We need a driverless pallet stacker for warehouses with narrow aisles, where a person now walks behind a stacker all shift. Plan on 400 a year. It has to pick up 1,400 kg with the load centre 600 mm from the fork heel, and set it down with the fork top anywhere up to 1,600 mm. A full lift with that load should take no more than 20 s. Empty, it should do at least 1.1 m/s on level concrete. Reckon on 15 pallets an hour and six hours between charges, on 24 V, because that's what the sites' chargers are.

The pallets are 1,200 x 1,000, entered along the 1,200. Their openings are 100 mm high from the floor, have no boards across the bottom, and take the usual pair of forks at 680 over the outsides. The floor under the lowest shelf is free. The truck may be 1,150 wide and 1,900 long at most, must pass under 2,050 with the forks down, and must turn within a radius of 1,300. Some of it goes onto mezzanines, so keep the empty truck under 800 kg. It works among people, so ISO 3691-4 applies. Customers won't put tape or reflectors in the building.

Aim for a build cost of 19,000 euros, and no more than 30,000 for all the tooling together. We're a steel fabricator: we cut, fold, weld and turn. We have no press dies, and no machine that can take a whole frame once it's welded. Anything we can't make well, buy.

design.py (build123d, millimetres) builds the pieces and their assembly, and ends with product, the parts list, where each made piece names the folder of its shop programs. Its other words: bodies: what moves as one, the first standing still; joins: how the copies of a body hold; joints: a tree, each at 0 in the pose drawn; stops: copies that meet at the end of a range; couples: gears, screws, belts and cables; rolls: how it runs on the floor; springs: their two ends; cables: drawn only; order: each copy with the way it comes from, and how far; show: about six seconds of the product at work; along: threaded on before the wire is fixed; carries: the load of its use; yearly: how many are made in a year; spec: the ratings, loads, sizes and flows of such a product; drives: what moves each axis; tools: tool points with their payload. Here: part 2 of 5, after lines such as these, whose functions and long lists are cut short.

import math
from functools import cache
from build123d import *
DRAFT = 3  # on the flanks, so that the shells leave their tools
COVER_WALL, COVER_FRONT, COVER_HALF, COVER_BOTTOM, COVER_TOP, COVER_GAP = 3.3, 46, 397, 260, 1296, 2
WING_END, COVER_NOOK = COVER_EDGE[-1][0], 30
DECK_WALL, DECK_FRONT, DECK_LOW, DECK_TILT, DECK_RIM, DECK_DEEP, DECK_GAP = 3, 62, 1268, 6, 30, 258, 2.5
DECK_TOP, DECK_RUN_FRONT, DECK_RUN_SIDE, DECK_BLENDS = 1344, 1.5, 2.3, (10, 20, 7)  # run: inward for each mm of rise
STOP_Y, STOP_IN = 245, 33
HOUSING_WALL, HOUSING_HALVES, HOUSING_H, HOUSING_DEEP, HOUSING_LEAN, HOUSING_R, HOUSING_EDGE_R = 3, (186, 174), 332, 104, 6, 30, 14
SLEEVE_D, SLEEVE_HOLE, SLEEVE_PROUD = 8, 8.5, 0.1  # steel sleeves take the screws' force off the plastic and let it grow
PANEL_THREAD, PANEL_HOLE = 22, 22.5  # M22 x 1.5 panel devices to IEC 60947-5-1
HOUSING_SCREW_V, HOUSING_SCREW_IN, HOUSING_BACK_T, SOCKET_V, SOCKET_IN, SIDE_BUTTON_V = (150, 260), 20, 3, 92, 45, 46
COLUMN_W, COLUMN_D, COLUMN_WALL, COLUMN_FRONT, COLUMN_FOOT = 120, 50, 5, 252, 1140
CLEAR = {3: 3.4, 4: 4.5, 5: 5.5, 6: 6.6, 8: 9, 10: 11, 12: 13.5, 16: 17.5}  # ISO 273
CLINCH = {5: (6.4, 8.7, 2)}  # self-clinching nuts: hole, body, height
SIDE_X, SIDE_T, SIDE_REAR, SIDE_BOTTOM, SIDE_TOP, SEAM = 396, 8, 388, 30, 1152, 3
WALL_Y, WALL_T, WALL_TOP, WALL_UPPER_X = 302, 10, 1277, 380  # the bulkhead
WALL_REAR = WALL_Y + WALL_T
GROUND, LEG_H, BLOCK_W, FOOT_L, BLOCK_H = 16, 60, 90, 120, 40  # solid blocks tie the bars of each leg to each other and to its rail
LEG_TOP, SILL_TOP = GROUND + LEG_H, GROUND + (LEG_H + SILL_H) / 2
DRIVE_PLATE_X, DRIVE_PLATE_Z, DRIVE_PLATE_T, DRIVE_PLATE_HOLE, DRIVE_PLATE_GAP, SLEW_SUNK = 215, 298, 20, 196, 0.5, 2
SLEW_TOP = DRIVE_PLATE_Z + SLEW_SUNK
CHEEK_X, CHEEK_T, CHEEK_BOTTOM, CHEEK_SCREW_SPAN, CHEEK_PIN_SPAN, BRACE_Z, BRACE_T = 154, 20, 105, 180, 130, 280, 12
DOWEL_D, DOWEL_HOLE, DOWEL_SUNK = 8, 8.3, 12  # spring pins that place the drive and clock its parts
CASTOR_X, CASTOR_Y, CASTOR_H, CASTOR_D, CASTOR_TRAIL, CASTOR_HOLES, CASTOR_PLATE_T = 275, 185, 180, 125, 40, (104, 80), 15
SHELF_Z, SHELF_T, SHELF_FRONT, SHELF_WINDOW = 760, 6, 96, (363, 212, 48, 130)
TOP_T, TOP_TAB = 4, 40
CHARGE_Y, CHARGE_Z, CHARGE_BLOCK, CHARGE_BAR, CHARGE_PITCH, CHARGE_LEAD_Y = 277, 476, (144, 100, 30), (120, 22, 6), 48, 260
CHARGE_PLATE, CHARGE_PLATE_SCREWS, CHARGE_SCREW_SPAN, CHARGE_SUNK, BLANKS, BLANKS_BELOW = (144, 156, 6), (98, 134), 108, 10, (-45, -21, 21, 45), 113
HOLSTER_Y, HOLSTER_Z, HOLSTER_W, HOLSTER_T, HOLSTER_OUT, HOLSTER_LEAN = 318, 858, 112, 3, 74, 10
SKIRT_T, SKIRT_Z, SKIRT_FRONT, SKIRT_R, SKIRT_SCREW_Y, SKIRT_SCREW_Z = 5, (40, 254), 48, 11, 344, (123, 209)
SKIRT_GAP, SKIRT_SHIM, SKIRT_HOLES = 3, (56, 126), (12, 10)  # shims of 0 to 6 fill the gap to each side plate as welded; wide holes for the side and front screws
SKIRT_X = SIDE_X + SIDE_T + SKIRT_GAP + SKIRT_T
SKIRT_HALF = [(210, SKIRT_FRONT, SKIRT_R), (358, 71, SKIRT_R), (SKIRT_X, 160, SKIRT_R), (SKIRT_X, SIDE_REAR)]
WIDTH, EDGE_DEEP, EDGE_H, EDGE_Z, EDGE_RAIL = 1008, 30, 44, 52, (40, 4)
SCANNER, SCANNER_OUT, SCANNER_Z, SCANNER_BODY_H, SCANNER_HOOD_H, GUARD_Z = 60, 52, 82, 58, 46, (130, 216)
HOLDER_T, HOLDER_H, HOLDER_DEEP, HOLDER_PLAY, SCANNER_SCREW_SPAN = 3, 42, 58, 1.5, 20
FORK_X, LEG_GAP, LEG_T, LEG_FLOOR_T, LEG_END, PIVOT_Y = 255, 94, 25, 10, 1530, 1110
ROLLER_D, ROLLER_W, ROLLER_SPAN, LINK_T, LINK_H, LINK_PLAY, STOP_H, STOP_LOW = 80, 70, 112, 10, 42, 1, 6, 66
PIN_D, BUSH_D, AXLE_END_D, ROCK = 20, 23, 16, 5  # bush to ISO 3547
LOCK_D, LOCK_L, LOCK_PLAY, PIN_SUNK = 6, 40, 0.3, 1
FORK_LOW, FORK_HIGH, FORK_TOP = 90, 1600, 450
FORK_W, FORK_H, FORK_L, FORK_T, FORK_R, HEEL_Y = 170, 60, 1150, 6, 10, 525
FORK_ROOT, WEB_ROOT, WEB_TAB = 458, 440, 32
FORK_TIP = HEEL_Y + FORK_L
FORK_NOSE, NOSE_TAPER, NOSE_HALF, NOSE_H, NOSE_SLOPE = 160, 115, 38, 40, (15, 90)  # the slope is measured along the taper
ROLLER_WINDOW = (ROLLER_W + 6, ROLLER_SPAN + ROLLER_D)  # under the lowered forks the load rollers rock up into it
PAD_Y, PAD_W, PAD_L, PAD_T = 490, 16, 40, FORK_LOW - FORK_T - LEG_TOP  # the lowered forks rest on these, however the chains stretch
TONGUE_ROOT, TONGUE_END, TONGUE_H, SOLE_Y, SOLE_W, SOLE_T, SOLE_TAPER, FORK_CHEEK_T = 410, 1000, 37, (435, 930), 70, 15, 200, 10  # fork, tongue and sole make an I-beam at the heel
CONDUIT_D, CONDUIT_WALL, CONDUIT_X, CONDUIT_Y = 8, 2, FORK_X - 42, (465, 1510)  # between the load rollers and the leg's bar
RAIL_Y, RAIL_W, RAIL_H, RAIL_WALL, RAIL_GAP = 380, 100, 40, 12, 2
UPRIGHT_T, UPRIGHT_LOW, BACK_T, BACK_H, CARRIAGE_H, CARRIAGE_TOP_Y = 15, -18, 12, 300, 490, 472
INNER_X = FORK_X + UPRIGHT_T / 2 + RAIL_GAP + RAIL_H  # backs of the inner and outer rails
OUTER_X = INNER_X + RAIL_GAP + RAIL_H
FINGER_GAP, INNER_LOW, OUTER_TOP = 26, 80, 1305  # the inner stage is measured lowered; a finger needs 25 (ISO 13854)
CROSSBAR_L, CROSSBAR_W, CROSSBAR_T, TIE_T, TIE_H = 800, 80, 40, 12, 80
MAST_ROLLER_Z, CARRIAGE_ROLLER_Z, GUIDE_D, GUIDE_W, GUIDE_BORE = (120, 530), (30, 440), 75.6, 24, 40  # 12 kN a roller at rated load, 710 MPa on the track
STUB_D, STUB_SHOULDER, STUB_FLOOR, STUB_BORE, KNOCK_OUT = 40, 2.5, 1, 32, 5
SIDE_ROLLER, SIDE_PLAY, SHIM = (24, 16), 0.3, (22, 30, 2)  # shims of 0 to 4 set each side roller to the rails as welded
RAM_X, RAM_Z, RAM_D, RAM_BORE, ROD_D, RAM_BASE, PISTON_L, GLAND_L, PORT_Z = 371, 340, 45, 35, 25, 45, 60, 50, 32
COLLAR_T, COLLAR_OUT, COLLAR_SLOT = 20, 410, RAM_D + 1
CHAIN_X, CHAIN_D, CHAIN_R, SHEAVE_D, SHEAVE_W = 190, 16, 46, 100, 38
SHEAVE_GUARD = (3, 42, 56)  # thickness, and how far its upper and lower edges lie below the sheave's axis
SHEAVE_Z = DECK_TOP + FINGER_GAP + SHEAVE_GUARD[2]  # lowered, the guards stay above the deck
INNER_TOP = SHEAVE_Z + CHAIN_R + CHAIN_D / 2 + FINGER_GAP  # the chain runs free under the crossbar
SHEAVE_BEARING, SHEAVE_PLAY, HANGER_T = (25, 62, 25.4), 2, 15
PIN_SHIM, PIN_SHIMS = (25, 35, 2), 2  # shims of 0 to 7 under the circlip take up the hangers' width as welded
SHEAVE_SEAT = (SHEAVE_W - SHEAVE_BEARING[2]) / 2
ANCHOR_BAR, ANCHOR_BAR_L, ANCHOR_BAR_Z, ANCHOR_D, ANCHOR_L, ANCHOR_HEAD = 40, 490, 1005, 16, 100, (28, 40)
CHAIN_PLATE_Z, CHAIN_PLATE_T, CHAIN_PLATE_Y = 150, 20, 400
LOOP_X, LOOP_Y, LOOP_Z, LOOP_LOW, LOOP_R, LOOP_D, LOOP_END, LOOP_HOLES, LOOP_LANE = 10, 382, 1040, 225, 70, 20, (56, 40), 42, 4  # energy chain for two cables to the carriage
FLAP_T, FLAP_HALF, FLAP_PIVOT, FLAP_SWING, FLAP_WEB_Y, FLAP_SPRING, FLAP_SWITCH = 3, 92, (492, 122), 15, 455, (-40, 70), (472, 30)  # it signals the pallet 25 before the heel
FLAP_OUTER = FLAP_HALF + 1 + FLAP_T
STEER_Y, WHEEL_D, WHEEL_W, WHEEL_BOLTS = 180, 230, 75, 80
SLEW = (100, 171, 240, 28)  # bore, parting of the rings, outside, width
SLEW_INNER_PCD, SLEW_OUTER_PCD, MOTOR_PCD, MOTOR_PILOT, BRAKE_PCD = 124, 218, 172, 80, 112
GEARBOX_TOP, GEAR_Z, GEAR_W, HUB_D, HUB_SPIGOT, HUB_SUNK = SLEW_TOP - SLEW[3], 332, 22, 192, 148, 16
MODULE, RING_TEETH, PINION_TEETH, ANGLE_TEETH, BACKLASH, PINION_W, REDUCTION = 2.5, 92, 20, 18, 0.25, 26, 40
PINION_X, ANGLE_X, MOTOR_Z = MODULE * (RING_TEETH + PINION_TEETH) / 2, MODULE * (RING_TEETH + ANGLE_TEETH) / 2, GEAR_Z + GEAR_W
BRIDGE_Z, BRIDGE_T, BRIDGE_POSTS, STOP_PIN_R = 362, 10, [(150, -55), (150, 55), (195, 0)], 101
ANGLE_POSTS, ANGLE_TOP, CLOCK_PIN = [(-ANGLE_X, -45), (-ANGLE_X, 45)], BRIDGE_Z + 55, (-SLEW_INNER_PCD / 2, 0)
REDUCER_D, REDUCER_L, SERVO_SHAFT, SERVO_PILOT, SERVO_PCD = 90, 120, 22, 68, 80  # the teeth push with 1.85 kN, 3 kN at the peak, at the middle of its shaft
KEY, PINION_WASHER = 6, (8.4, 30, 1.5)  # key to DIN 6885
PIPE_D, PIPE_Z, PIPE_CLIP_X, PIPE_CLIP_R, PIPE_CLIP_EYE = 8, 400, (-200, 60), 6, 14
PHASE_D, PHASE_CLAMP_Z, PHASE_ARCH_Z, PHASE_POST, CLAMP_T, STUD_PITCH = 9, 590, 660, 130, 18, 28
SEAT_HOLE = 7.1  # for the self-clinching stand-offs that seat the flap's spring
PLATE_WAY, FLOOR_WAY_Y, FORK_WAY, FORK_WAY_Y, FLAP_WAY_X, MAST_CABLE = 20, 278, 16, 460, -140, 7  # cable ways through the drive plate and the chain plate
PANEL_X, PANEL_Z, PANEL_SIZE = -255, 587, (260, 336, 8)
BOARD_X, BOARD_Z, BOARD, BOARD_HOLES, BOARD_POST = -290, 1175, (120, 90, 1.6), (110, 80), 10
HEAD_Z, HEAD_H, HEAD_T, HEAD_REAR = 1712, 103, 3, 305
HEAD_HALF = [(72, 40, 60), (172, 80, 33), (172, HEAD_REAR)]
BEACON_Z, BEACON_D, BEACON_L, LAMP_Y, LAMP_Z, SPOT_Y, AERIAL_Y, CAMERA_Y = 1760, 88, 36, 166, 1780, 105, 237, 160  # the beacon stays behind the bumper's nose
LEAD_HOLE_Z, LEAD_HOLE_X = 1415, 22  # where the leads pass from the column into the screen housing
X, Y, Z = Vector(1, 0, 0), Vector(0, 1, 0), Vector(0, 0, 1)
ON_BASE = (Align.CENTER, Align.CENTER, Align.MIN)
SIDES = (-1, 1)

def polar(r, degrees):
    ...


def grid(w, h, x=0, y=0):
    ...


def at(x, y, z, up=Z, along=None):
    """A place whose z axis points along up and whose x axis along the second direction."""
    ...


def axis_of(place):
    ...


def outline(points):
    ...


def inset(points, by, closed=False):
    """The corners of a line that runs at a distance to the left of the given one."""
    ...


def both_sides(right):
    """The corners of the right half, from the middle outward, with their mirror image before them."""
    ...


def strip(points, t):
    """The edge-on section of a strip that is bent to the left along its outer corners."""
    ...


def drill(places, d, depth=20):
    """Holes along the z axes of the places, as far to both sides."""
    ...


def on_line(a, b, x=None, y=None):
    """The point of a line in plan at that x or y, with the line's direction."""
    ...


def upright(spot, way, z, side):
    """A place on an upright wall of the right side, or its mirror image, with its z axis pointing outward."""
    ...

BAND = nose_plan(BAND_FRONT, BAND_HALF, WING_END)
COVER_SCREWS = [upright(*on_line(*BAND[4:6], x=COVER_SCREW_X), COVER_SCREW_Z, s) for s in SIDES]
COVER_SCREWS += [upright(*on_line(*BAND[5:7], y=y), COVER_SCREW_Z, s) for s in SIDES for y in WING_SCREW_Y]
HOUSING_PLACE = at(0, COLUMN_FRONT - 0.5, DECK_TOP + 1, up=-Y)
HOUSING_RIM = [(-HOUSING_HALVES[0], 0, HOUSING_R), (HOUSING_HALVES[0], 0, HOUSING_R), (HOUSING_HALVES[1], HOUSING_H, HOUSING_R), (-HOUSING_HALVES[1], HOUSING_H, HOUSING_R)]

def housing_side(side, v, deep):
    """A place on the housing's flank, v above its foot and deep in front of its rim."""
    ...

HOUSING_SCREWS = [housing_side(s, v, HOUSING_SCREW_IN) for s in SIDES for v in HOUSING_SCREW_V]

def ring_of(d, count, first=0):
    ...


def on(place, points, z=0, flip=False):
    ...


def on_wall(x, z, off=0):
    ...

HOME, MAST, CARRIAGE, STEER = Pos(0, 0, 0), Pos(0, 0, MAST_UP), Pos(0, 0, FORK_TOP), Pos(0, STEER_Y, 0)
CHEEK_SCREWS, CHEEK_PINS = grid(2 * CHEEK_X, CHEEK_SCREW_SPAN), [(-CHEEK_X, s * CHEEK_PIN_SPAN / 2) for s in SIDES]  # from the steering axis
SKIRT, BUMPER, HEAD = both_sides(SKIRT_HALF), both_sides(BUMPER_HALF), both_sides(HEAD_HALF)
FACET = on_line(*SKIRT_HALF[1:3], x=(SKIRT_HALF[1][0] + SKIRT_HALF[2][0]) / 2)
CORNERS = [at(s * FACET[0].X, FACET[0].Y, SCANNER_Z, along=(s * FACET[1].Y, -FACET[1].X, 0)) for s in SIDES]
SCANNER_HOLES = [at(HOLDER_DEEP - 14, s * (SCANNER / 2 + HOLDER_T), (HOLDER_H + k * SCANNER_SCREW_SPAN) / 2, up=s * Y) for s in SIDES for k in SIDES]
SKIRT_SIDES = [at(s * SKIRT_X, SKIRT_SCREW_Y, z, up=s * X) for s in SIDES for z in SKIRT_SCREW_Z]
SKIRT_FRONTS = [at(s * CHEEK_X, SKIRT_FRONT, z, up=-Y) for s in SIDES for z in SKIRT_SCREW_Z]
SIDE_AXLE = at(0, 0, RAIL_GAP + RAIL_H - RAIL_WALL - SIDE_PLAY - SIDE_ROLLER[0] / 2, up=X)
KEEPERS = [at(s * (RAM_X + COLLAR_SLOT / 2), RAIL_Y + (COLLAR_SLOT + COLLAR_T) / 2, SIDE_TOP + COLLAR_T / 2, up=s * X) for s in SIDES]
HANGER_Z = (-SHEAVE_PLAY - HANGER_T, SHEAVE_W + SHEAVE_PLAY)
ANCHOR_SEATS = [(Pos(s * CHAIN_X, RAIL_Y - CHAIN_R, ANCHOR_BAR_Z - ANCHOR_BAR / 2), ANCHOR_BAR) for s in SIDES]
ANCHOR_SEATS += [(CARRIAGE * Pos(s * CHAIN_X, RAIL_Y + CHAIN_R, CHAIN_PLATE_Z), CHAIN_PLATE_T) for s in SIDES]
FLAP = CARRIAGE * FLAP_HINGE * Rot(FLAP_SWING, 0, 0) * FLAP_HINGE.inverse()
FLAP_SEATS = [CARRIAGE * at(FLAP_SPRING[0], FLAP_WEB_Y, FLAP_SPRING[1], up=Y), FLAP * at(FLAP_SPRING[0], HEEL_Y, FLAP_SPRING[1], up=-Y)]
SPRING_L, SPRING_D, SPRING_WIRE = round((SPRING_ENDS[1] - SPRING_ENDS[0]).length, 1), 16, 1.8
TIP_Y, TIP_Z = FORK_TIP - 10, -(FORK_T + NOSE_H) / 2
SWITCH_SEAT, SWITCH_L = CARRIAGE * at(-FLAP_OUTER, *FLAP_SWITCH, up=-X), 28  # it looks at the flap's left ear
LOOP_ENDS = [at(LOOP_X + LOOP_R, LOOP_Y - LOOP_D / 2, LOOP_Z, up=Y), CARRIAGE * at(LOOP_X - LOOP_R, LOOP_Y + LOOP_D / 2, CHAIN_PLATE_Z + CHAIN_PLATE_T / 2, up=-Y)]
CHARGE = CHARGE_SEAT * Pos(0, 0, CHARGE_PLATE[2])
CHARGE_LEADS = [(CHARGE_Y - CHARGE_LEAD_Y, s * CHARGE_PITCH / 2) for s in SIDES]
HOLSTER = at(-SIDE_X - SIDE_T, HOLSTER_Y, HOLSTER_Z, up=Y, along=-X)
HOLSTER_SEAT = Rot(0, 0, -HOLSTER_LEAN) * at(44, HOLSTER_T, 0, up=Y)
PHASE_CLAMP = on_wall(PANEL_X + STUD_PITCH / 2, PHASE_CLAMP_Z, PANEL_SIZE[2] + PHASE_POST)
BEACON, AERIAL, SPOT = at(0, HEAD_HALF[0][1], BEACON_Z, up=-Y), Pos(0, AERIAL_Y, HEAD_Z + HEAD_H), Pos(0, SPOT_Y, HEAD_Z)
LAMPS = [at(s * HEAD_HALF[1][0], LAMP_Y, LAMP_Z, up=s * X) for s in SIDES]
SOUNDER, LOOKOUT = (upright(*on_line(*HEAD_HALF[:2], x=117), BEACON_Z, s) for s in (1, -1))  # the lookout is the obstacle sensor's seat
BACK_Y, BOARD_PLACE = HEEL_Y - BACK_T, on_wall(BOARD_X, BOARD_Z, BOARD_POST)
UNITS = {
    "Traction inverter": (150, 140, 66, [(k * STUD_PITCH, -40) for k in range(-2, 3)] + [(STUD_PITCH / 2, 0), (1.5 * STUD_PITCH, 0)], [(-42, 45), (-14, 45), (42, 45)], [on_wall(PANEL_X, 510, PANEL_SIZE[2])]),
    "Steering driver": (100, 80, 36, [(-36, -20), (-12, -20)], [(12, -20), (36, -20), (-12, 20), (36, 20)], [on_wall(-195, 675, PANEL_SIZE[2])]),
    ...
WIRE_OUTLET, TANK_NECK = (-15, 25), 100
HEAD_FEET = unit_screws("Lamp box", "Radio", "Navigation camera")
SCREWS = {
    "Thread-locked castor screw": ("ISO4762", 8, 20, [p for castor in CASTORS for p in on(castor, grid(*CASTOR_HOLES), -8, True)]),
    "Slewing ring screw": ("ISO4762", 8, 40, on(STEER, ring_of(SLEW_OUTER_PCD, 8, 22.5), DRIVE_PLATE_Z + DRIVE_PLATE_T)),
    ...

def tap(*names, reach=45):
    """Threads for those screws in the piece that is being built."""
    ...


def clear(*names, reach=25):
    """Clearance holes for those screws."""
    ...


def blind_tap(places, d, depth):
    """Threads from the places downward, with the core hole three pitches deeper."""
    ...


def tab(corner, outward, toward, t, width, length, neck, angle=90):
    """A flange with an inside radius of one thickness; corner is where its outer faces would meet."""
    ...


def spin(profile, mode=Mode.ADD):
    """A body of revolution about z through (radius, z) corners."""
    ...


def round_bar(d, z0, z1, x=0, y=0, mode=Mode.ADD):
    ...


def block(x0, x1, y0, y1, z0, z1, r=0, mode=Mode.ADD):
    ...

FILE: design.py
@cache
def make_drive_cheek():
    front = SKIRT_FRONT + SKIRT_T
    with BuildPart() as cheek:
        extrude(Plane.YZ * outline([(front, CHEEK_BOTTOM, 4), (WALL_Y, CHEEK_BOTTOM), (WALL_Y, DRIVE_PLATE_Z), (75, DRIVE_PLATE_Z), (front, 235)]), amount=CHEEK_T / 2, both=True)
        blind_tap([at(0, front, z, up=-Y) for z in SKIRT_SCREW_Z], 6, 13)
        blind_tap([Pos(0, STEER_Y + s * CHEEK_SCREW_SPAN / 2, DRIVE_PLATE_Z) for s in SIDES], 10, 24)
        drill([Pos(0, STEER_Y + y, DRIVE_PLATE_Z) for _, y in CHEEK_PINS], DOWEL_D, DOWEL_SUNK + 3)
    return cheek.part


@cache
def make_cheek_brace():
    inner = CHEEK_X + CHEEK_T / 2
    with BuildPart() as brace:
        extrude(outline([(inner, 122), (inner + 20, 122), (SIDE_X, WALL_Y - 35), (SIDE_X, WALL_Y), (inner, WALL_Y)]), amount=BRACE_T)
    return brace.part


@cache
def make_castor_plate():
    with BuildPart() as plate:
        extrude(outline([(CHEEK_X + CHEEK_T / 2, 122), (335, 122, 10), (SIDE_X, 195), (SIDE_X, WALL_Y), (CHEEK_X + CHEEK_T / 2, WALL_Y)]), amount=CASTOR_PLATE_T)
        drill(on(Pos(CASTOR_X, CASTOR_Y), grid(*CASTOR_HOLES)), 8)
    return plate.part


@cache
def make_battery_shelf():
    with BuildPart() as shelf:
        with BuildSketch(Plane.XY.offset(SHELF_Z)):
            add(outline(both_sides([(340, SHELF_FRONT), (SIDE_X - 4, 135), (SIDE_X - 4, 185), (SIDE_X, 195), (SIDE_X, WALL_Y)])))
            with Locations(*grid(2 * SHELF_WINDOW[0], 0, 0, SHELF_WINDOW[1])):
                RectangleRounded(*SHELF_WINDOW[2:], 12, mode=Mode.SUBTRACT)
        extrude(amount=SHELF_T)
        tap("Battery screw", "Signal clamp screw")
    return shelf.part


@cache
def make_top_plate():
    edge = inset(BAND, COVER_WALL + 14)
    with BuildPart() as plate:
        with BuildSketch(Plane.XY.offset(WALL_TOP)):
            add(outline(both_sides([edge[4][:2], edge[5], (on_line(*edge[5:7], y=WALL_REAR)[0].X, WALL_REAR, 3)])))
            with Locations((0, WALL_REAR)):
                RectangleRounded(COLUMN_W + 2, 2 * (WALL_REAR - COLUMN_FRONT + 1), 4, mode=Mode.SUBTRACT)
            with Locations(*grid(660, 0, 0, STOP_Y)):
                RectangleRounded(44, 60, 10, mode=Mode.SUBTRACT)  # under the stop buttons
        extrude(amount=TOP_T)
        for screws in (COVER_SCREWS[:1], COVER_SCREWS[1:2], COVER_SCREWS[2:4], COVER_SCREWS[4:]):
            out, (a, b) = axis_of(screws[0]), (screws[0].position, screws[-1].position)
            corner = (a + b) / 2 - out * COVER_WALL
            tab((corner.X, corner.Y, WALL_TOP + TOP_T), out, -Z, TOP_T, (b - a).length + 30, TOP_TAB, 16)
        drill(COVER_SCREWS, CLEAR[6], 10)  # the cover's sleeves seat round these, and nuts are welded behind
        tap("Top unit screw")
    return plate.part


DECK_POST_D, DECK_POST_L = 25, DECK_TOP - DECK_WALL - WALL_TOP - TOP_T


@cache
def make_deck_post():
    with BuildPart() as post:
        round_bar(DECK_POST_D, 0, DECK_POST_L)
        blind_tap([Pos(0, 0, DECK_POST_L)], 6, 12)
    return post.part


def collar(outer_corners):
    rail_front = RAIL_Y - RAIL_W / 2
    return [(OUTER_X, rail_front), (OUTER_X - RAIL_H + 6, rail_front), (OUTER_X - RAIL_H + 6, WALL_REAR), *outer_corners]


@cache
def make_cylinder_seat():
    with BuildPart() as seat:
        extrude(outline(collar([(SIDE_X, WALL_REAR), (SIDE_X, RAIL_Y + 30, 8), (OUTER_X, RAIL_Y + 45)])), amount=COLLAR_T)
        drill([Pos(RAM_X, RAIL_Y)], CLEAR[12], 25)
    return seat.part


@cache
def make_mast_collar():
    r, rear = COLLAR_SLOT / 2, RAIL_Y + RAIL_W / 2 - 5
    with BuildPart() as plate:  # open to the rear, where the cylinder comes out
        slot = [(RAM_X + r, rear), (RAM_X + r, RAIL_Y - r, r), (OUTER_X, RAIL_Y - r)]
        extrude(outline(collar([(WALL_UPPER_X, WALL_REAR), (WALL_UPPER_X, WING_END + 4), (COLLAR_OUT, WING_END + 4, 4), (COLLAR_OUT, rear, 3), *slot])), amount=COLLAR_T)
        drill([Pos(0, 0, -SIDE_TOP) * KEEPERS[1]], CLEAR[8])
    return plate.part


@cache
def make_cylinder_keeper():
    with BuildPart() as keeper:
        block(-COLLAR_T / 2, COLLAR_T / 2, -COLLAR_T / 2, COLLAR_T / 2, -RAM_D, 0)
        blind_tap([HOME], 8, 16)
    return keeper.part


# ---- Legs
@cache
def make_leg_bar():
    with BuildPart() as bar:
        with BuildSketch(Plane.YZ):
            add(outline([(WALL_REAR, GROUND), (LEG_END - 80, GROUND), (LEG_END, GROUND + 10, 4), (LEG_END, LEG_TOP - 22, 4), (LEG_END - 110, LEG_TOP), (WALL_REAR, LEG_TOP)]))
            with Locations((PIVOT_Y, ROLLER_D / 2)):
                Circle(PIN_D / 2, mode=Mode.SUBTRACT)
        extrude(amount=LEG_T / 2, both=True)
        drill([Pos(0, PIVOT_Y, ROLLER_D / 2)], LOCK_D, LEG_H)
    return bar.part


@cache
def make_leg_floor():
    with BuildPart() as floor:
        block(-LEG_GAP / 2, LEG_GAP / 2, WALL_REAR, PIVOT_Y - 120, GROUND, GROUND + LEG_FLOOR_T)
    return floor.part


@cache
def make_leg_block():
    with BuildPart() as tie:
        Box(LEG_GAP, BLOCK_W, BLOCK_H, align=ON_BASE)
    return tie.part


RAIL_FOOT_W = SIDE_X - FORK_X - LEG_GAP / 2 - LEG_T


@cache
def make_rail_foot():
    with BuildPart() as foot:
        Box(RAIL_FOOT_W, FOOT_L, BLOCK_H, align=ON_BASE)
    return foot.part


@cache
def make_leg_nose():
    with BuildPart() as nose:
        extrude(Pos(0, 0, GROUND + 14) * outline(both_sides([(LEG_GAP / 2, LEG_END - 100), (LEG_GAP / 2, LEG_END + 22, 20)])), amount=20)
    return nose.part


@cache
def make_tandem_stop():
    with BuildPart() as stop:
        Box(LINK_T, ROLLER_SPAN + 4, STOP_H, align=ON_BASE)
    return stop.part


@cache
def make_rest_pad():
    with BuildPart() as pad:
        Box(PAD_W, PAD_L, PAD_T, align=ON_BASE)
    return pad.part


@cache
def make_tandem_link():
    with BuildPart() as link:
        with BuildSketch():
            SlotCenterToCenter(ROLLER_SPAN, LINK_H)
            Circle(BUSH_D / 2, mode=Mode.SUBTRACT)
            with GridLocations(ROLLER_SPAN, 0, 2, 1):
                Circle(AXLE_END_D / 2, mode=Mode.SUBTRACT)
        extrude(amount=LINK_T)
    return link.part


def turned(profile):
    with BuildPart() as piece:
        spin(profile)
    return piece.part


@cache
def make_roller_axle():
    seat, end, r, e = ROLLER_W / 2 + LINK_PLAY, ROLLER_W / 2 + LINK_PLAY + LINK_T, (PIN_D - 0.02) / 2, (AXLE_END_D + 0.05) / 2
    half = [(r, seat - 0.5), (r - 0.5, seat), (e, seat), (e, end - 1), (e - 0.5, end), (0, end)]
    return turned([(x, -z) for x, z in half[::-1]] + half)


def headed_pin(d, grip, groove_d):
    """A pin with a flat head below z = 0 and a DIN 471 groove past its grip."""
    r, g = (d - 0.04) / 2, grip + 0.3
    return turned([(0, -3), (r + 6.5, -3), (r + 7, -2.5), (r + 7, 0), (r, 0), (r, g), (groove_d / 2, g), (groove_d / 2, g + 1.3), (r, g + 1.3), (r, g + 3.2), (r - 0.8, g + 4), (0, g + 4)])


CIRCLIPS = {25: (23.9, 1.2)}  # DIN 471: groove, thickness
LEG_W, HANGERS_W = LEG_GAP + 2 * LEG_T, HANGER_Z[1] + HANGER_T - HANGER_Z[0]
SHEAVE_GRIP, LOCK_X = HANGERS_W + PIN_SHIMS * PIN_SHIM[2], (LEG_GAP + LEG_T) / 2
PIVOT_HALF = [((PIN_D - 0.04) / 2, LEG_W / 2 - PIN_SUNK - 1), (PIN_D / 2 - 1, LEG_W / 2 - PIN_SUNK), (0, LEG_W / 2 - PIN_SUNK)]
PIVOT_PROFILE = [(r, -z) for r, z in PIVOT_HALF[::-1]] + PIVOT_HALF


@cache
def make_pivot_pin():
    with BuildPart() as pin:
        spin(PIVOT_PROFILE)
        drill([at(0, 0, LOCK_X, up=Y)], LOCK_D + LOCK_PLAY)
    return pin.part


# ---- Mast
def rail(length, holes=()):
    """A rolled channel whose back lies at y = 0 and which opens toward +y."""
    with BuildPart() as channel:
        block(-RAIL_W / 2, RAIL_W / 2, 0, RAIL_H, 0, length)
        block(RAIL_WALL - RAIL_W / 2, RAIL_W / 2 - RAIL_WALL, RAIL_WALL, RAIL_H, 0, length, mode=Mode.SUBTRACT)
        if holes:
            drill([at(0, 0, z, up=Y) for z in holes], STUB_D)
    return channel.part


@cache
def make_outer_rail():
    return rail(OUTER_TOP - LEG_TOP)


@cache
def make_inner_rail():
    return rail(INNER_TOP - INNER_LOW, [z - INNER_LOW for z in MAST_ROLLER_Z])


@cache
def make_crossbar():
    with BuildPart() as bar:
        Box(CROSSBAR_L, CROSSBAR_W, CROSSBAR_T, align=ON_BASE)
        drill(on(HOME, grid(2 * RAM_X, 0)), CLEAR[12], CROSSBAR_T + 5)
    return bar.part


@cache
def make_mast_tie():
    with BuildPart() as tie:
        Box(2 * INNER_X - 20, TIE_T, TIE_H, align=ON_BASE)
    return tie.part


@cache
def make_sheave_hanger():
    top, half = INNER_TOP - SHEAVE_Z, CROSSBAR_W / 2 - 4
    with BuildPart() as hanger:
        with BuildSketch():
            add(outline([(-half, top), (-half, -SHEAVE_GUARD[2], 6), (half, -SHEAVE_GUARD[2], 6), (half, top)]))
            Circle(SHEAVE_BEARING[0] / 2, mode=Mode.SUBTRACT)
        extrude(amount=HANGER_T)
    return hanger.part


@cache
def make_sheave_guard():
    t, high, low = SHEAVE_GUARD
    half = CHAIN_R - CHAIN_D / 2 - 3
    with BuildPart() as guard:  # closes the room under the sheave, between the chain's two runs
        extrude(strip([(-half, -high), (-half, -low, 2 * t), (half, -low, 2 * t), (half, -high)], t), amount=SHEAVE_W + 2 * SHEAVE_PLAY)
    return guard.part


@cache
def make_sheave():
    rim, seat, tread = SHEAVE_D / 2, (SHEAVE_BEARING[1] - 0.03) / 2, CHAIN_R - CHAIN_D / 2
    shoulder, chain = SHEAVE_SEAT + SHEAVE_BEARING[2], (SHEAVE_W / 2 - 11, SHEAVE_W / 2 + 11)
    outside = [(rim - 1, 0), (rim, 1), (rim, chain[0]), (tread, chain[0]), (tread, chain[1]), (rim, chain[1]), (rim, SHEAVE_W - 1), (rim - 1, SHEAVE_W)]
    ring = [(seat, SHEAVE_SEAT), (seat + 1.5, SHEAVE_SEAT), (seat + 1.5, SHEAVE_SEAT - 2.15), (seat, SHEAVE_SEAT - 2.15)]  # DIN 472 groove
    return turned([*outside, (seat - 4, SHEAVE_W), (seat - 4, shoulder), (seat, shoulder), *ring, (seat, 1), (seat + 1, 0)])


def sleeve(bore, d, length):
    return turned([(bore / 2, 0), (d / 2, 0), (d / 2, length - 0.4), (d / 2 - 0.4, length), (bore / 2, length)])


SPACER_PLAY = 0.6


@cache
def make_short_spacer():
    return sleeve(SHEAVE_BEARING[0] + 0.3, 34, SHEAVE_SEAT + SHEAVE_PLAY - SPACER_PLAY)


@cache
def make_sheave_pin():
    return headed_pin(SHEAVE_BEARING[0], SHEAVE_GRIP, CIRCLIPS[SHEAVE_BEARING[0]][0])


STUB_END, STUB_SEAT, STUB_SPIGOT = STUB_SHOULDER + GUIDE_W, (GUIDE_BORE + 0.04) / 2, (STUB_D - 0.2) / 2
STUB_PROFILE = [(0, -RAIL_WALL), (STUB_SPIGOT - 3, -RAIL_WALL), (STUB_SPIGOT, 3 - RAIL_WALL), (STUB_SPIGOT, 0), (25, 0), (25, STUB_SHOULDER), (STUB_SEAT, STUB_SHOULDER), (STUB_SEAT, STUB_END - 0.8), (STUB_SEAT - 0.8, STUB_END),
                (STUB_BORE / 2 + 0.5, STUB_END), (STUB_BORE / 2, STUB_END - 0.5), (STUB_BORE / 2, STUB_FLOOR), (0, STUB_FLOOR)]


@cache
def make_stub_axle():
    with BuildPart() as stub:
        spin(STUB_PROFILE)
        drill([HOME], KNOCK_OUT)
    return stub.part


@cache
def make_side_roller_holder():
    r, low, (d, w) = (STUB_BORE + 0.04) / 2, STUB_FLOOR + SHIM[2], SIDE_ROLLER
    with BuildPart() as holder:
        spin([(0, low), (r - 0.5, low), (r, low + 0.5), (r, STUB_END - 2), (0, STUB_END - 2)])
        block(-w / 2 - 0.1, w / 2 + 0.1, -d / 2 - 0.5, d / 2 + 0.5, low + 2, STUB_END, mode=Mode.SUBTRACT)
        with Locations(SIDE_AXLE):
            Cylinder(5, w + 4)
    return holder.part


@cache
def make_side_roller():
    r, w = (size / 2 for size in SIDE_ROLLER)
    return turned([(5.03, -w), (r, -w, 0.5), (r, w, 0.5), (5.03, w)])


@cache
def make_anchor_bar():
    with BuildPart() as bar:
        block(-ANCHOR_BAR_L / 2, ANCHOR_BAR_L / 2, WALL_REAR, WALL_REAR + ANCHOR_BAR, ANCHOR_BAR_Z - ANCHOR_BAR / 2, ANCHOR_BAR_Z + ANCHOR_BAR / 2)
        tap("Anchor bar screw", reach=60)
        drill([seat for seat, _ in ANCHOR_SEATS[:2]], CLEAR[ANCHOR_D], 50)
    return bar.part


ANCHOR_EYE, ANCHOR_SLOT, ANCHOR_COMB, CHAIN_PIN = 32, (5.1, 18), (-3.7, 3.7), 6  # for the two pairs of inner plates of leaf chain BL534, laced 3 x 4 (ISO 4347 LH1034)
ANCHOR_PROFILE = [(0, -ANCHOR_L), (ANCHOR_D / 2 - 1.5, -ANCHOR_L), (ANCHOR_D / 2, 1.5 - ANCHOR_L), (ANCHOR_D / 2, 0), (ANCHOR_HEAD[0] / 2 - 1, 0), (ANCHOR_HEAD[0] / 2, 1),
                  (ANCHOR_HEAD[0] / 2, ANCHOR_HEAD[1] - 1), (ANCHOR_HEAD[0] / 2 - 1, ANCHOR_HEAD[1]), (0, ANCHOR_HEAD[1])]


@cache
def make_chain_anchor():
    head, top = ANCHOR_HEAD[0] / 2, ANCHOR_HEAD[1]
    with BuildPart() as anchor:
        spin(ANCHOR_PROFILE)
        for x in ANCHOR_COMB:
            block(x - ANCHOR_SLOT[0] / 2, x + ANCHOR_SLOT[0] / 2, -head - 1, head + 1, top - ANCHOR_SLOT[1], top, mode=Mode.SUBTRACT)
        drill([at(0, 0, ANCHOR_EYE, up=X)], CHAIN_PIN)
    return anchor.part


# ---- Carriage, measured from the top of the forks
@cache
def make_carriage_upright():
    front, rear, upper = RAIL_Y - 35, RAIL_Y + RAIL_W / 2 + 6, CARRIAGE_ROLLER_Z[1] + 38
    with BuildPart() as plate:
        with BuildSketch(Plane.YZ):
            tongue = [*((y, -FORK_T - TONGUE_H) for y in (TONGUE_ROOT, SOLE_Y[1])), (TONGUE_END, -2 * FORK_T), (TONGUE_END, -FORK_T), (BACK_Y, -FORK_T)]
            add(outline([(front, UPRIGHT_LOW, 15), (TONGUE_ROOT, UPRIGHT_LOW, 15), *tongue, (BACK_Y, BACK_H), (CARRIAGE_TOP_Y, CARRIAGE_H, 6), (rear, CARRIAGE_H, 5), (rear, upper, 6), (front, upper, 15)]))
        extrude(amount=UPRIGHT_T / 2, both=True)
        drill([at(0, RAIL_Y, z, up=X) for z in CARRIAGE_ROLLER_Z], STUB_D)
    return plate.part


def fork_cheek(*upper):
    """A plate on a fork's flange, which leads the flange's share of the heel moment into the carriage."""
    with BuildPart() as cheek:
        extrude(Plane.YZ * outline([(FORK_ROOT, -FORK_H, 5), (HEEL_Y, -FORK_H, 5), *upper]), amount=FORK_CHEEK_T / 2, both=True)
    return cheek.part


@cache
def make_carriage_cheek():
    return fork_cheek((HEEL_Y, BACK_H), (CARRIAGE_TOP_Y, CARRIAGE_H, 6), (FORK_ROOT, CARRIAGE_H, 6))


@cache
def make_heel_cheek():
    return fork_cheek((HEEL_Y, 0), (BACK_Y, 0), (BACK_Y, CHAIN_PLATE_Z), (FORK_ROOT, CHAIN_PLATE_Z))


@cache
def make_carriage_back():
    half, camera = FORK_X + FORK_W / 2, UNITS["Pallet camera"][5][0].position
    with BuildPart() as plate:
        with BuildSketch(Plane.XZ.offset(-BACK_Y)):
            add(outline(both_sides([(FLAP_HALF + 6, CHAIN_PLATE_Z, 5), (FLAP_HALF + 6, 0), (half, 0), (half, BACK_H)])))
            with Locations((camera.X, camera.Z - FORK_TOP)):
                RectangleRounded(96, 36, 12, mode=Mode.SUBTRACT)
        extrude(amount=-BACK_T)
        drill([CARRIAGE.inverse() * p for p in SCREWS["Carriage unit screw"][3]], 5)
        drill([CARRIAGE.inverse() * p for p in SCREWS["Thread-locked bracket screw"][3]], 6)
    return plate.part


WIRE_AT = (UNITS["Height encoder"][5][0] * Pos(*WIRE_OUTLET)).position
FORK_WAYS = on(HOME, [(x, FORK_WAY_Y) for x in (-CONDUIT_X, CONDUIT_X, FLAP_WAY_X)], CHAIN_PLATE_Z + CHAIN_PLATE_T)  # for the leads of both tip sensors and the flap's
WIRE_END, WIRE_END_L = at(WIRE_AT.X, WIRE_AT.Y, CHAIN_PLATE_Z, up=-Z), 10


@cache
def make_chain_plate():
    half, lug = FORK_X - UPRIGHT_T / 2, [(LOOP_X - LOOP_R + s * LOOP_END[0] / 2, y) for s in SIDES for y in (CHAIN_PLATE_Y, LOOP_Y + LOOP_D / 2)[::-s]]
    with BuildPart() as plate:
        extrude(Pos(0, 0, CHAIN_PLATE_Z) * outline([(-half, CHAIN_PLATE_Y), *lug, (half, CHAIN_PLATE_Y), (half, BACK_Y), (-half, BACK_Y)]), amount=CHAIN_PLATE_T)
        drill([Pos(s * CHAIN_X, RAIL_Y + CHAIN_R, CHAIN_PLATE_Z) for s in SIDES], CLEAR[ANCHOR_D], 25)
        blind_tap([WIRE_END], 4, 10)
        blind_tap(on(CARRIAGE.inverse() * LOOP_ENDS[1], grid(LOOP_HOLES, 0)), 5, 10)
        drill(FORK_WAYS, FORK_WAY, 25)
    return plate.part


@cache
def make_carriage_tie():
    with BuildPart() as tie:
        Box(2 * FORK_X - UPRIGHT_T, 15, 50)
    return tie.part


@cache
def make_fork():
    half = FORK_W / 2
    with BuildPart() as fork:
        section = strip([(half, -FORK_H), (half, 0, FORK_R + FORK_T), (-half, 0, FORK_R + FORK_T), (-half, -FORK_H)], FORK_T)
        extrude(Plane.XZ.offset(-FORK_ROOT) * section, amount=FORK_TIP - FORK_NOSE - FORK_ROOT, dir=Y)
        extrude(outline(both_sides([(WEB_TAB / 2, WEB_ROOT), (WEB_TAB / 2 + FORK_ROOT - WEB_ROOT, FORK_ROOT)])), amount=-FORK_T)
        block(-UPRIGHT_T / 2 - 0.2, UPRIGHT_T / 2 + 0.2, WEB_ROOT, BACK_Y, -FORK_T, 0, mode=Mode.SUBTRACT)
        with BuildSketch(), Locations((0, PIVOT_Y)):
            RectangleRounded(*ROLLER_WINDOW, 12)
        extrude(amount=-FORK_T, mode=Mode.SUBTRACT)
    return fork.part


@cache
def make_fork_sole():
    with BuildPart() as sole:  # it sinks between the bars of the leg
        plan = both_sides([(SOLE_W / 2, SOLE_Y[0], 5), (SOLE_W / 2, SOLE_Y[1] - SOLE_TAPER), (UPRIGHT_T, SOLE_Y[1], 5)])
        extrude(Pos(0, 0, -FORK_T - TONGUE_H) * outline(plan), amount=-SOLE_T)
    return sole.part


@cache
def make_fork_conduit():
    with BuildPart() as tube:
        add(make_ring(CONDUIT_D - 2 * CONDUIT_WALL, CONDUIT_D, CONDUIT_Y[1] - CONDUIT_Y[0]))
    return tube.part


NOSE = both_sides([(NOSE_HALF, TIP_Y, FORK_R + FORK_T), (FORK_W / 2, FORK_TIP - NOSE_TAPER, FORK_R + FORK_T), (FORK_W / 2, FORK_TIP - FORK_NOSE)])[::-1]


@cache
def make_fork_nose():
    start, end = NOSE_SLOPE
    with BuildPart() as nose:  # butt-welded to the fork's flanges, so that one unbroken flank guides the pallet
        extrude(Pos(0, 0, -FORK_H) * strip(NOSE, FORK_T), amount=FORK_H - FORK_T)
        for corner, tip in (NOSE[1:3], NOSE[4:2:-1]):
            spot, way = on_line(corner, tip, y=corner[1])
            flank = Plane(spot, x_dir=way, z_dir=way.cross(Z))
            extrude(flank * outline([(start, -FORK_H), (2 * end, -FORK_H), (2 * end, -NOSE_H), (end, -NOSE_H)]), amount=NOSE_HALF + FORK_T, both=True, mode=Mode.SUBTRACT)
        drill([at(0, TIP_Y, TIP_Z, up=Y)], 12.5, 10)
    return nose.part


@cache
def make_fork_tip():
    edge = inset(NOSE, FORK_T / 2)
    front, _ = on_line(*edge[1:3], y=FORK_TIP)
    with BuildPart() as tip:
        extrude(outline(both_sides([edge[0], edge[1], (front.X, FORK_TIP, 20)])), amount=-FORK_T)
    return tip.part


FLAP_PIN_D = 8


@cache
def make_flap_bracket():
    r = 2 * FLAP_T
    with BuildPart() as bracket:
        plan = both_sides([(FLAP_OUTER, FLAP_WEB_Y, r), (FLAP_OUTER, BACK_Y - FLAP_T, r - FLAP_T), (140, BACK_Y - FLAP_T)])
        extrude(Pos(0, 0, 10) * strip(plan, FLAP_T), amount=FLAP_PIVOT[1] + 8)
        drill([at(0, *FLAP_PIVOT, up=X)], FLAP_PIN_D + 0.2, FLAP_OUTER + 1)
        drill([CARRIAGE.inverse() * p for p in SCREWS["Thread-locked bracket screw"][3]], CLEAR[6], 8)
        drill([CARRIAGE.inverse() * FLAP_SEATS[0]], SEAT_HOLE, 8)
        drill([CARRIAGE.inverse() * SWITCH_SEAT], 12, 8)  # M12 x 1
    return bracket.part


@cache
def make_pallet_flap():
    web = FLAP_WEB_Y + FLAP_T + 0.8  # pressed in, its ears meet the bracket's bends
    lever = HEEL_Y - FLAP_PIVOT[0]
    top = FLAP_PIVOT[1] + (CHAIN_PLATE_Z - FLAP_PIVOT[1] - polar(lever, FLAP_SWING)[1]) / polar(1, FLAP_SWING)[0]  # swung out, it meets the back plate
    with BuildPart() as flap:
        plan = [(FLAP_HALF, web), (FLAP_HALF, HEEL_Y, 2 * FLAP_T), (-FLAP_HALF, HEEL_Y, 2 * FLAP_T), (-FLAP_HALF, web)]
        extrude(Pos(0, 0, -45) * strip(plan, FLAP_T), amount=top + 45)
        ears = [(HEEL_Y - 25, -45), (HEEL_Y + 1, -45), (HEEL_Y + 1, top), (FLAP_PIVOT[0] - 14, top, 5), (web, 45), (web, 22)]
        extrude(Plane.YZ * outline(ears), amount=FLAP_HALF + 1, both=True, mode=Mode.INTERSECT)
        drill([at(0, *FLAP_PIVOT, up=X)], FLAP_PIN_D + 0.3, FLAP_HALF + 1)
        drill([FLAP.inverse() * FLAP_SEATS[1]], SEAT_HOLE, 8)
    return flap.part


FLAP_GROOVE = FLAP_OUTER + 0.4


@cache
def make_flap_pin():
    r, g = FLAP_PIN_D / 2, FLAP_GROOVE
    half = [(r, g), (3, g), (3, g + 0.8), (r, g + 0.8), (r, g + 3), (r - 0.5, g + 3.5), (0, g + 3.5)]
    return turned([(x, -z) for x, z in half[::-1]] + half)

@cache
def make_flap_spring():
    with BuildPart() as spring:
        round_bar(SPRING_D, 0, SPRING_L)
        round_bar(SPRING_D - 2 * SPRING_WIRE, 0, SPRING_L, mode=Mode.SUBTRACT)
    return spring.part


# ---- Steering
def gear(teeth):
    """An involute spur gear of 20 degrees with a tooth on +x."""
    pitch = MODULE * teeth / 2
    base, root, tip = pitch * math.cos(math.radians(20)), pitch - 1.25 * MODULE, pitch + MODULE
    involute = lambda r: math.degrees(math.sqrt((r / base) ** 2 - 1) - math.acos(base / r))
    half = lambda r: 90 / teeth - math.degrees(BACKLASH / 2 / pitch) + involute(pitch) - involute(max(r, base))
    foot, edges = max(root, base), []
    for k in range(teeth):
        a, b = 360 * k / teeth, 360 * (k + 1) / teeth
        for s in SIDES:
            edges.append(Edge.make_three_point_arc(*(polar(r, a + s * half(r)) for r in (foot, (foot + tip) / 2, tip))))
            if foot > root:
                edges.append(Edge.make_line(polar(root, a + s * half(root)), polar(foot, a + s * half(root))))
        edges.append(Edge.make_three_point_arc(polar(tip, a - half(tip)), polar(tip, a), polar(tip, a + half(tip))))
        edges.append(Edge.make_three_point_arc(polar(root, a + half(root)), polar(root, (a + b) / 2), polar(root, b - half(root))))  # the hob rounds these corners
    return Face(Wire(edges))


HUB_PROFILE = [(MOTOR_PILOT / 2, SLEW_TOP - 6), (SLEW[0] / 2 - 1, SLEW_TOP - 6), (SLEW[0] / 2 - 0.01, SLEW_TOP - 5), (SLEW[0] / 2 - 0.01, SLEW_TOP), (80, SLEW_TOP), (80, SLEW_TOP + 3), (HUB_D / 2, SLEW_TOP + 3), (HUB_D / 2, GEAR_Z),
               (HUB_SPIGOT / 2 - 0.04, GEAR_Z), (HUB_SPIGOT / 2 - 0.04, MOTOR_Z - 1.5), (HUB_SPIGOT / 2 - 1, MOTOR_Z - 0.5), (MOTOR_PILOT / 2 + 1, MOTOR_Z - 0.5), (MOTOR_PILOT / 2, MOTOR_Z - 1.5)]
RING_BORE = [(HUB_SPIGOT / 2 + 1, GEAR_W), (HUB_SPIGOT / 2, GEAR_W - 1), (HUB_SPIGOT / 2, 1), (HUB_SPIGOT / 2 + 1, 0)]


@cache
def make_steering_hub():
    with BuildPart() as hub:
        spin(HUB_PROFILE)
        with Locations((0, 0, MOTOR_Z)), PolarLocations(SLEW_INNER_PCD / 2, 8, 22.5):
            CounterBoreHole(CLEAR[8] / 2, 7.5, HUB_SUNK)
        drill(on(HOME, ring_of(MOTOR_PCD, 4, 45), GEAR_Z), 8, 40)
        drill(on(HOME, [CLOCK_PIN], GEAR_Z), DOWEL_HOLE, 40)
    return hub.part


@cache
def make_ring_gear():
    with BuildPart() as ring:
        extrude(gear(RING_TEETH), amount=GEAR_W, dir=Z)
        spin([(0, 0), (0, GEAR_W), *RING_BORE], Mode.SUBTRACT)
        drill(on(HOME, ring_of(MOTOR_PCD, 4, 45)), CLEAR[8], 30)
        drill([Pos(-STOP_PIN_R, 0)], 10, 30)
    return ring.part


KEYWAY = SERVO_SHAFT / 2 + 2.8


@cache
def make_steering_pinion():
    with BuildPart() as pinion:
        extrude(gear(PINION_TEETH), amount=PINION_W, dir=Z)
        drill([HOME], SERVO_SHAFT, 30)
        block(0, KEYWAY, -KEY / 2, KEY / 2, 0, PINION_W, mode=Mode.SUBTRACT)
    return pinion.part


@cache
def make_steering_bridge():
    with BuildPart() as bridge:  # its horns stop the steering
        with BuildSketch():
            Circle(120)
            add(outline([(0, 0), polar(300, -80), (300, 0), polar(300, 80)]), mode=Mode.INTERSECT)
            add(outline([(60, -72), (172, -72, 15), (215, -18, 15), (215, 18, 15), (172, 72, 15), (60, 72)]))
            Circle(HUB_D / 2 + 3, mode=Mode.SUBTRACT)
            with Locations((PINION_X, 0)):
                Circle(SERVO_PILOT / 2 + 0.15, mode=Mode.SUBTRACT)
        extrude(amount=BRIDGE_T)
        drill(on(Pos(PINION_X, 0), ring_of(SERVO_PCD, 4, 45)), CLEAR[6])
        drill(on(HOME, BRIDGE_POSTS), CLEAR[8])
    return bridge.part


@cache
def make_bridge_post():
    return sleeve(CLEAR[8], 24, BRIDGE_Z - DRIVE_PLATE_Z - DRIVE_PLATE_T)


@cache
def make_driver_panel():
    place = on_wall(PANEL_X, PANEL_Z).inverse()
    with BuildPart() as panel:  # spreads the drivers' heat into the bulkhead
        with BuildSketch():
            RectangleRounded(*PANEL_SIZE[:2], 8)
        extrude(amount=PANEL_SIZE[2])
        drill([place * p for p in SCREWS["Panel screw"][3]], CLEAR[6])
        drill([place * p for p in SCREWS["Driver screw"][3]], 5)
        drill([place * PHASE_CLAMP * Pos(0, 0, -PHASE_POST)], 6)
    return panel.part


@cache
def make_io_board():
    with BuildPart() as board:
        Box(*BOARD, align=ON_BASE)
        drill(on(HOME, grid(*BOARD_HOLES)), 3.2)
    return board.part


# ---- Skirt and bumper
SCANNER_LEAD_Z, EDGE_LEAD = HOLDER_H / 2, (330, 56)
EDGE_HOLE = upright(*on_line(*SKIRT_HALF[:2], x=EDGE_LEAD[0]), EDGE_LEAD[1], 1)


@cache
def make_skirt():
    with BuildPart() as skirt:
        extrude(Pos(0, 0, SKIRT_Z[0]) * strip(SKIRT, SKIRT_T), amount=SKIRT_Z[1] - SKIRT_Z[0])
        for seats, d in zip((SKIRT_SIDES, SKIRT_FRONTS), SKIRT_HOLES):
            drill(seats, d, 8)
        drill([corner * at(0, 0, SCANNER_LEAD_Z, up=X) for corner in CORNERS], 16, 8)
        drill([EDGE_HOLE], 9, 8)
    return skirt.part


@cache
def make_skirt_shim():
    w, h = SKIRT_SHIM
    with BuildPart() as shim:  # pushed in from behind over the loose screws
        with BuildSketch():
            RectangleRounded(w, h, 4)
            with Locations((-w / 2, 0)), GridLocations(0, SKIRT_SCREW_Z[1] - SKIRT_SCREW_Z[0], 1, 2):
                SlotCenterToCenter(w, CLEAR[8], mode=Mode.SUBTRACT)
        extrude(amount=SKIRT_GAP)
    return shim.part


@cache
def make_bumper_ledge():
    with BuildPart() as ledge:
        extrude(Pos(0, 0, EDGE_Z + EDGE_RAIL[0] / 2 - SKIRT_T) * outline(inset(BUMPER, EDGE_DEEP + EDGE_RAIL[1]) + SKIRT[::-1]), amount=SKIRT_T)
    return ledge.part


@cache
def make_bumper_rail():
    with BuildPart() as bar:
        extrude(Pos(0, 0, EDGE_Z) * strip(inset(BUMPER, EDGE_DEEP), EDGE_RAIL[1]), amount=EDGE_RAIL[0] / 2, both=True)
        drill([upright(*on_line(*inset(BUMPER, EDGE_DEEP)[3:5], x=EDGE_LEAD[0] + 2.5), EDGE_LEAD[1], 1)], 9, 8)
    return bar.part


def guard(reach, half):
    """A plate that wraps the skirt's corner and stands out from its facet."""
    spot, way = FACET
    tips = [spot + way.cross(Z) * reach + way * k * half for k in SIDES]
    start, way = on_line(*SKIRT_HALF[:2], x=300)
    with BuildPart() as plate:
        extrude(outline([(start.X, start.Y), (start.X + 4, start.Y - 7), *((p.X, p.Y, 14) for p in tips), (SKIRT_X + 8, 216), (SKIRT_X, 220), SKIRT_HALF[2], SKIRT_HALF[1]]), amount=SKIRT_T)
    return plate.part


@cache
def make_scanner_roof():
    return guard(SCANNER_OUT + SCANNER / 2 + 6, 40)


@cache
def make_scanner_rib():
    return guard(SCANNER_OUT - SCANNER / 2 - 3, 58)


@cache
def make_scanner_holder():
    fast, free = SCANNER / 2 + HOLDER_T, -SCANNER / 2 - HOLDER_PLAY - HOLDER_T
    with BuildPart() as holder:
        extrude(strip([(HOLDER_DEEP, fast), (0, fast, 2 * HOLDER_T), (0, free, 2 * HOLDER_T), (HOLDER_DEEP, free)], HOLDER_T), amount=HOLDER_H)
        drill(SCANNER_HOLES[2:], CLEAR[5], 5)
        drill([at(0, 0, SCANNER_LEAD_Z, up=X)], 16, 8)
    return holder.part


# ---- Charging contacts and holster
@cache
def make_charging_plate():
    w, h, t = CHARGE_PLATE
    with BuildPart() as plate:
        block(-w / 2, w / 2, -h / 2, h / 2, 0, t, 8)
        drill(on(HOME, grid(*CHARGE_PLATE_SCREWS)), CLEAR[6])
        drill(on(HOME, grid(CHARGE_SCREW_SPAN, 0)), 6)
        drill(on(HOME, CHARGE_LEADS), 20)
    return plate.part


@cache
def make_charging_block():
    w, h, t = CHARGE_BLOCK
    with BuildPart() as body:
        block(-w / 2, w / 2, -h / 2, h / 2, 0, t, 8)
        with BuildSketch(Plane.XY.offset(t)), GridLocations(0, CHARGE_PITCH, 1, 2):
            SlotOverall(CHARGE_BAR[0] + 0.6, CHARGE_BAR[1] + 0.6)
        extrude(amount=-3, mode=Mode.SUBTRACT)
        with Locations((0, 0, t)), Locations(*grid(CHARGE_SCREW_SPAN, 0)):
            CounterBoreHole(SLEEVE_HOLE / 2, 6, CHARGE_SUNK)
        blind_tap([CHARGE.inverse() * p * Pos(0, 0, -CHARGE_BAR[2]) for p in SCREWS["Charging bar screw"][3]], 5, 16)
        drill(on(HOME, CHARGE_LEADS), 18, t)
    return body.part


@cache
def make_charging_bar():
    with BuildPart() as bar:
        with BuildSketch():
            SlotOverall(*CHARGE_BAR[:2])
        extrude(amount=CHARGE_BAR[2])
        with Locations((0, 0, CHARGE_BAR[2])), Locations(*grid(84, 0)):
            CounterSinkHole(CLEAR[5] / 2, 5.6, counter_sink_angle=90)
        drill([Pos(CHARGE_LEADS[0][0], 0)], 6)  # for the lead's terminal
    return bar.part


GRIP_D = 32


@cache
def make_holster():
    toe = Vector(*polar(HOLSTER_OUT, -HOLSTER_LEAN))
    lip = toe + Vector(*polar(24, 90 - HOLSTER_LEAN))
    with BuildPart() as holster:
        extrude(strip([(0, 75), (0, 0, 2 * HOLSTER_T), (toe.X, toe.Y, 2 * HOLSTER_T), (lip.X, lip.Y)], HOLSTER_T), amount=HOLSTER_W / 2, both=True)
        with Locations(HOLSTER_SEAT):
            Cylinder(GRIP_D / 2 + 1, 10, mode=Mode.SUBTRACT)
            Box(10, HOLSTER_W, 10, align=(Align.CENTER, Align.MIN, Align.CENTER), mode=Mode.SUBTRACT)  # lets the lead out
        drill([HOLSTER.inverse() * p for p in SCREWS["Holster screw"][3]], CLEAR[5], 5)
    return holster.part


# ---- Column and head
LEAD_HOLES = [at(s * LEAD_HOLE_X, COLUMN_FRONT, LEAD_HOLE_Z, up=-Y) for s in SIDES]
SPOT_HOLE = SPOT * Pos(45, 0)


@cache
def make_column():
    with BuildPart() as column:
        with BuildSketch(Plane.XY.offset(COLUMN_FOOT)), Locations((0, COLUMN_FRONT + COLUMN_D / 2)):
            RectangleRounded(COLUMN_W, COLUMN_D, 2 * COLUMN_WALL)
            RectangleRounded(COLUMN_W - 2 * COLUMN_WALL, COLUMN_D - 2 * COLUMN_WALL, COLUMN_WALL, mode=Mode.SUBTRACT)
        extrude(amount=HEAD_Z - COLUMN_FOOT)
        clear("Column screw", reach=20)
        tap("Back plate screw", reach=20)
        drill(LEAD_HOLES, 24, 10)
    return column.part


NUT_PLATE = (96, 10, 125)


@cache
def make_column_nut_plate():
    w, t, h = NUT_PLATE
    with BuildPart() as plate:  # welded into the column's foot
        block(-w / 2, w / 2, WALL_Y - COLUMN_WALL - t, WALL_Y - COLUMN_WALL, COLUMN_FOOT, COLUMN_FOOT + h)
        tap("Column screw")
    return plate.part


@cache
def make_housing_back():
    t, middle = HOUSING_BACK_T, sum(HOUSING_SCREW_V) / 2
    length = HOUSING_SCREW_V[1] - HOUSING_SCREW_V[0] + 40
    with BuildPart() as plate:
        extrude(Pos(0, 0, -0.5) * outline(inset(HOUSING_RIM, HOUSING_WALL + 1, True)), amount=t)
        for side in SIDES:
            wall = housing_side(side, middle, -0.5)
            out = Vector(axis_of(wall).X, axis_of(wall).Y).normalized()
            corner = wall.position - out * (HOUSING_WALL / math.cos(math.radians(DRAFT)))
            with Locations(at(*corner, along=out)):
                Box(22, length + 2 * t, 10, mode=Mode.SUBTRACT)  # bend relief
            tab(corner, out, Z, t, length, HOUSING_SCREW_IN + 12, 12, 90 + DRAFT)
        drill(HOUSING_SCREWS, CLINCH[5][0], 8)
        drill([HOUSING_PLACE.inverse() * p for p in SCREWS["Back plate screw"][3]], CLEAR[5], 5)
        drill([HOUSING_PLACE.inverse() * p for p in LEAD_HOLES], 24, 5)
    return plate.part


@cache
def make_head_band():
    with BuildPart() as band:
        extrude(Pos(0, 0, HEAD_Z) * strip(HEAD, HEAD_T), amount=HEAD_H)
        drill([BEACON, SOUNDER, LOOKOUT, *LAMPS], PANEL_HOLE, 6)
        clear("Lid screw", reach=6)
        tap("Beacon screw", reach=10)
    return band.part


@cache
def make_head_floor():
    inner = inset(HEAD, HEAD_T)
    with BuildPart() as floor:
        with BuildSketch(Plane.XY.offset(HEAD_Z)):
            add(outline([(x, min(y, HEAD_REAR - 10), *r) for x, y, *r in inner]))
            with Locations((0, COLUMN_FRONT + 19)):
                RectangleRounded(COLUMN_W - 24, 26, 8, mode=Mode.SUBTRACT)
        extrude(amount=HEAD_T)
        tab((0, HEAD_REAR, HEAD_Z), Y, Z, HEAD_T, 2 * inner[-1][0], HEAD_H - HEAD_T, 10)
        drill(HEAD_FEET, 5)
        drill([SPOT], CLEAR[8])
        drill([SPOT_HOLE], 11)
    return floor.part


@cache
def make_head_lid():
    top, screws = HEAD_Z + HEAD_H, SCREWS["Lid screw"][3]
    middle, length = (screws[0].position.Y + screws[1].position.Y) / 2, 70
    with BuildPart() as lid:
        extrude(Pos(0, 0, top - HEAD_T) * outline(inset(HEAD, HEAD_T + 0.4)), amount=HEAD_T)
        for side in SIDES:
            corner = (side * (HEAD_HALF[1][0] - HEAD_T), middle, top)
            with Locations(corner):
                Box(18, length + 2 * HEAD_T, 10, mode=Mode.SUBTRACT)  # bend relief
            tab(corner, side * X, -Z, HEAD_T, length, 30, 10)
        drill(screws, CLINCH[5][0], 10)
        drill([AERIAL], PANEL_HOLE)
        drill([Pos(0, CAMERA_Y, top)], 48)
    return lid.part


@cache
def make_camera_window():
    with BuildPart() as window:
        Cylinder(34, 2, align=ON_BASE)
    return window.part


# ---- Standard parts
HEADS = {"ISO4762": {3: (5.5, 3, 2.5), 4: (7, 4, 3), 5: (8.5, 5, 4), 6: (10, 6, 5), 8: (13, 8, 6), 10: (16, 10, 8), 12: (18, 12, 10)},
         "ISO7380": {4: (7.6, 2.2, 2.5), 5: (9.5, 2.75, 3), 6: (10.5, 3.3, 4), 8: (14, 4.4, 5)}, "ISO10642": {5: (11.2, 3.1, 3)}, "ISO4017": {12: (18, 7.5, 0)}}  # across, high, key


def hexagon(across, z0, z1, mode=Mode.ADD):
    with BuildPart() as prism:
        with BuildSketch(Plane.XY.offset(z0)):
            RegularPolygon(across / 2, 6, major_radius=False)
        extrude(amount=z1 - z0)
    add(prism.part, mode=mode)


@cache
def screw(standard, d, length):
    across, high, key = HEADS[standard][d]
    shank, r = [(0, -length), (d / 2 - 0.4, -length), (d / 2, 0.4 - length)], across / 2
    with BuildPart() as piece:
        if standard == "ISO4017":
            spin([*shank, (d / 2, 0), (0, 0)])
            hexagon(across, 0, high)
        elif standard == "ISO10642":
            spin([*shank, (d / 2, -high), (r, 0), (0, 0)])
            hexagon(key, -2, 0, Mode.SUBTRACT)
        else:
            crown = [(r, high - 0.1 * d), (r - 0.1 * d, high)] if standard == "ISO4762" else [(r, 0.15 * high), (0.72 * r, high, 0.7 * high), (0.3 * r, high)]
            spin([*shank, (d / 2, 0), (r, 0), *crown, (0, high)])
            hexagon(key, 0.4 * high, high, Mode.SUBTRACT)
    return piece.part


def make_screw(name):
    return screw(*SCREWS[name][:3])


@cache
def make_nut(d, across, high):
    with BuildPart() as nut:
        hexagon(across, 0, high)
        drill([HOME], d)
    return nut.part


@cache
def make_ring(bore, d, high):
    with BuildPart() as ring:
        round_bar(d, 0, high)
        round_bar(bore, 0, high, mode=Mode.SUBTRACT)
    return ring.part


@cache
def make_chain_pin():
    r, g = (CHAIN_PIN - 0.06) / 2, ANCHOR_HEAD[0] + 0.3
    return turned([(0, -2), (4.5, -2), (4.5, 0), (r, 0), (r, g), (2, g), (2, g + 0.8), (r, g + 0.8), (r, g + 2.2), (r - 0.5, g + 2.7), (0, g + 2.7)])


@cache
def make_clinch_nut(d):
    shank, body, high = CLINCH[d]
    return turned([(d / 2, -0.9), (shank / 2, -0.9), (shank / 2, 0), (body / 2, 0), (body / 2, high), (d / 2, high)])


@cache
def make_stud_end(d, stud, across, length):
    """A hexagon with a threaded stud, crimped onto a wire."""
    with BuildPart() as end:
        hexagon(across, 0, length)
        round_bar(d, -stud, 0)
    return end.part


@cache
def make_cable_gland():
    with BuildPart() as gland:
        spin([(0, -8), (8, -8), (8, 0), (7.6, 0), (7.6, 5.5), (10.6, 5.5), (10.6, 19), (7.6, 25), (0, 25)])
        hexagon(19, 0, 3.5)
        round_bar(9, -8, 12, mode=Mode.SUBTRACT)
        round_bar(MAST_CABLE, 12, 25, mode=Mode.SUBTRACT)
    return gland.part


@cache
def make_pipe_clip():
    with BuildPart() as clip:
        block(0, PIPE_CLIP_EYE + 7, -7.5, 7.5, 0, 2)
        with Locations(at(0, 0, PIPE_CLIP_R, up=Y)):
            Cylinder(PIPE_CLIP_R, 15)
            Cylinder(PIPE_D / 2, 15, mode=Mode.SUBTRACT)
        drill([Pos(PIPE_CLIP_EYE, 0)], CLEAR[6], 3)
    return clip.part


@cache
def make_clamp(ways, t, thread):
    with BuildPart() as clamp:
        block(ways[0][0] - 10, ways[-1][0] + 10, -8, 8, 0, t, 3)
        for u, d in ways:
            drill([at(u, 0, t / 2, up=Y)], d)
        drill([HOME], CLEAR[thread])
    return clamp.part
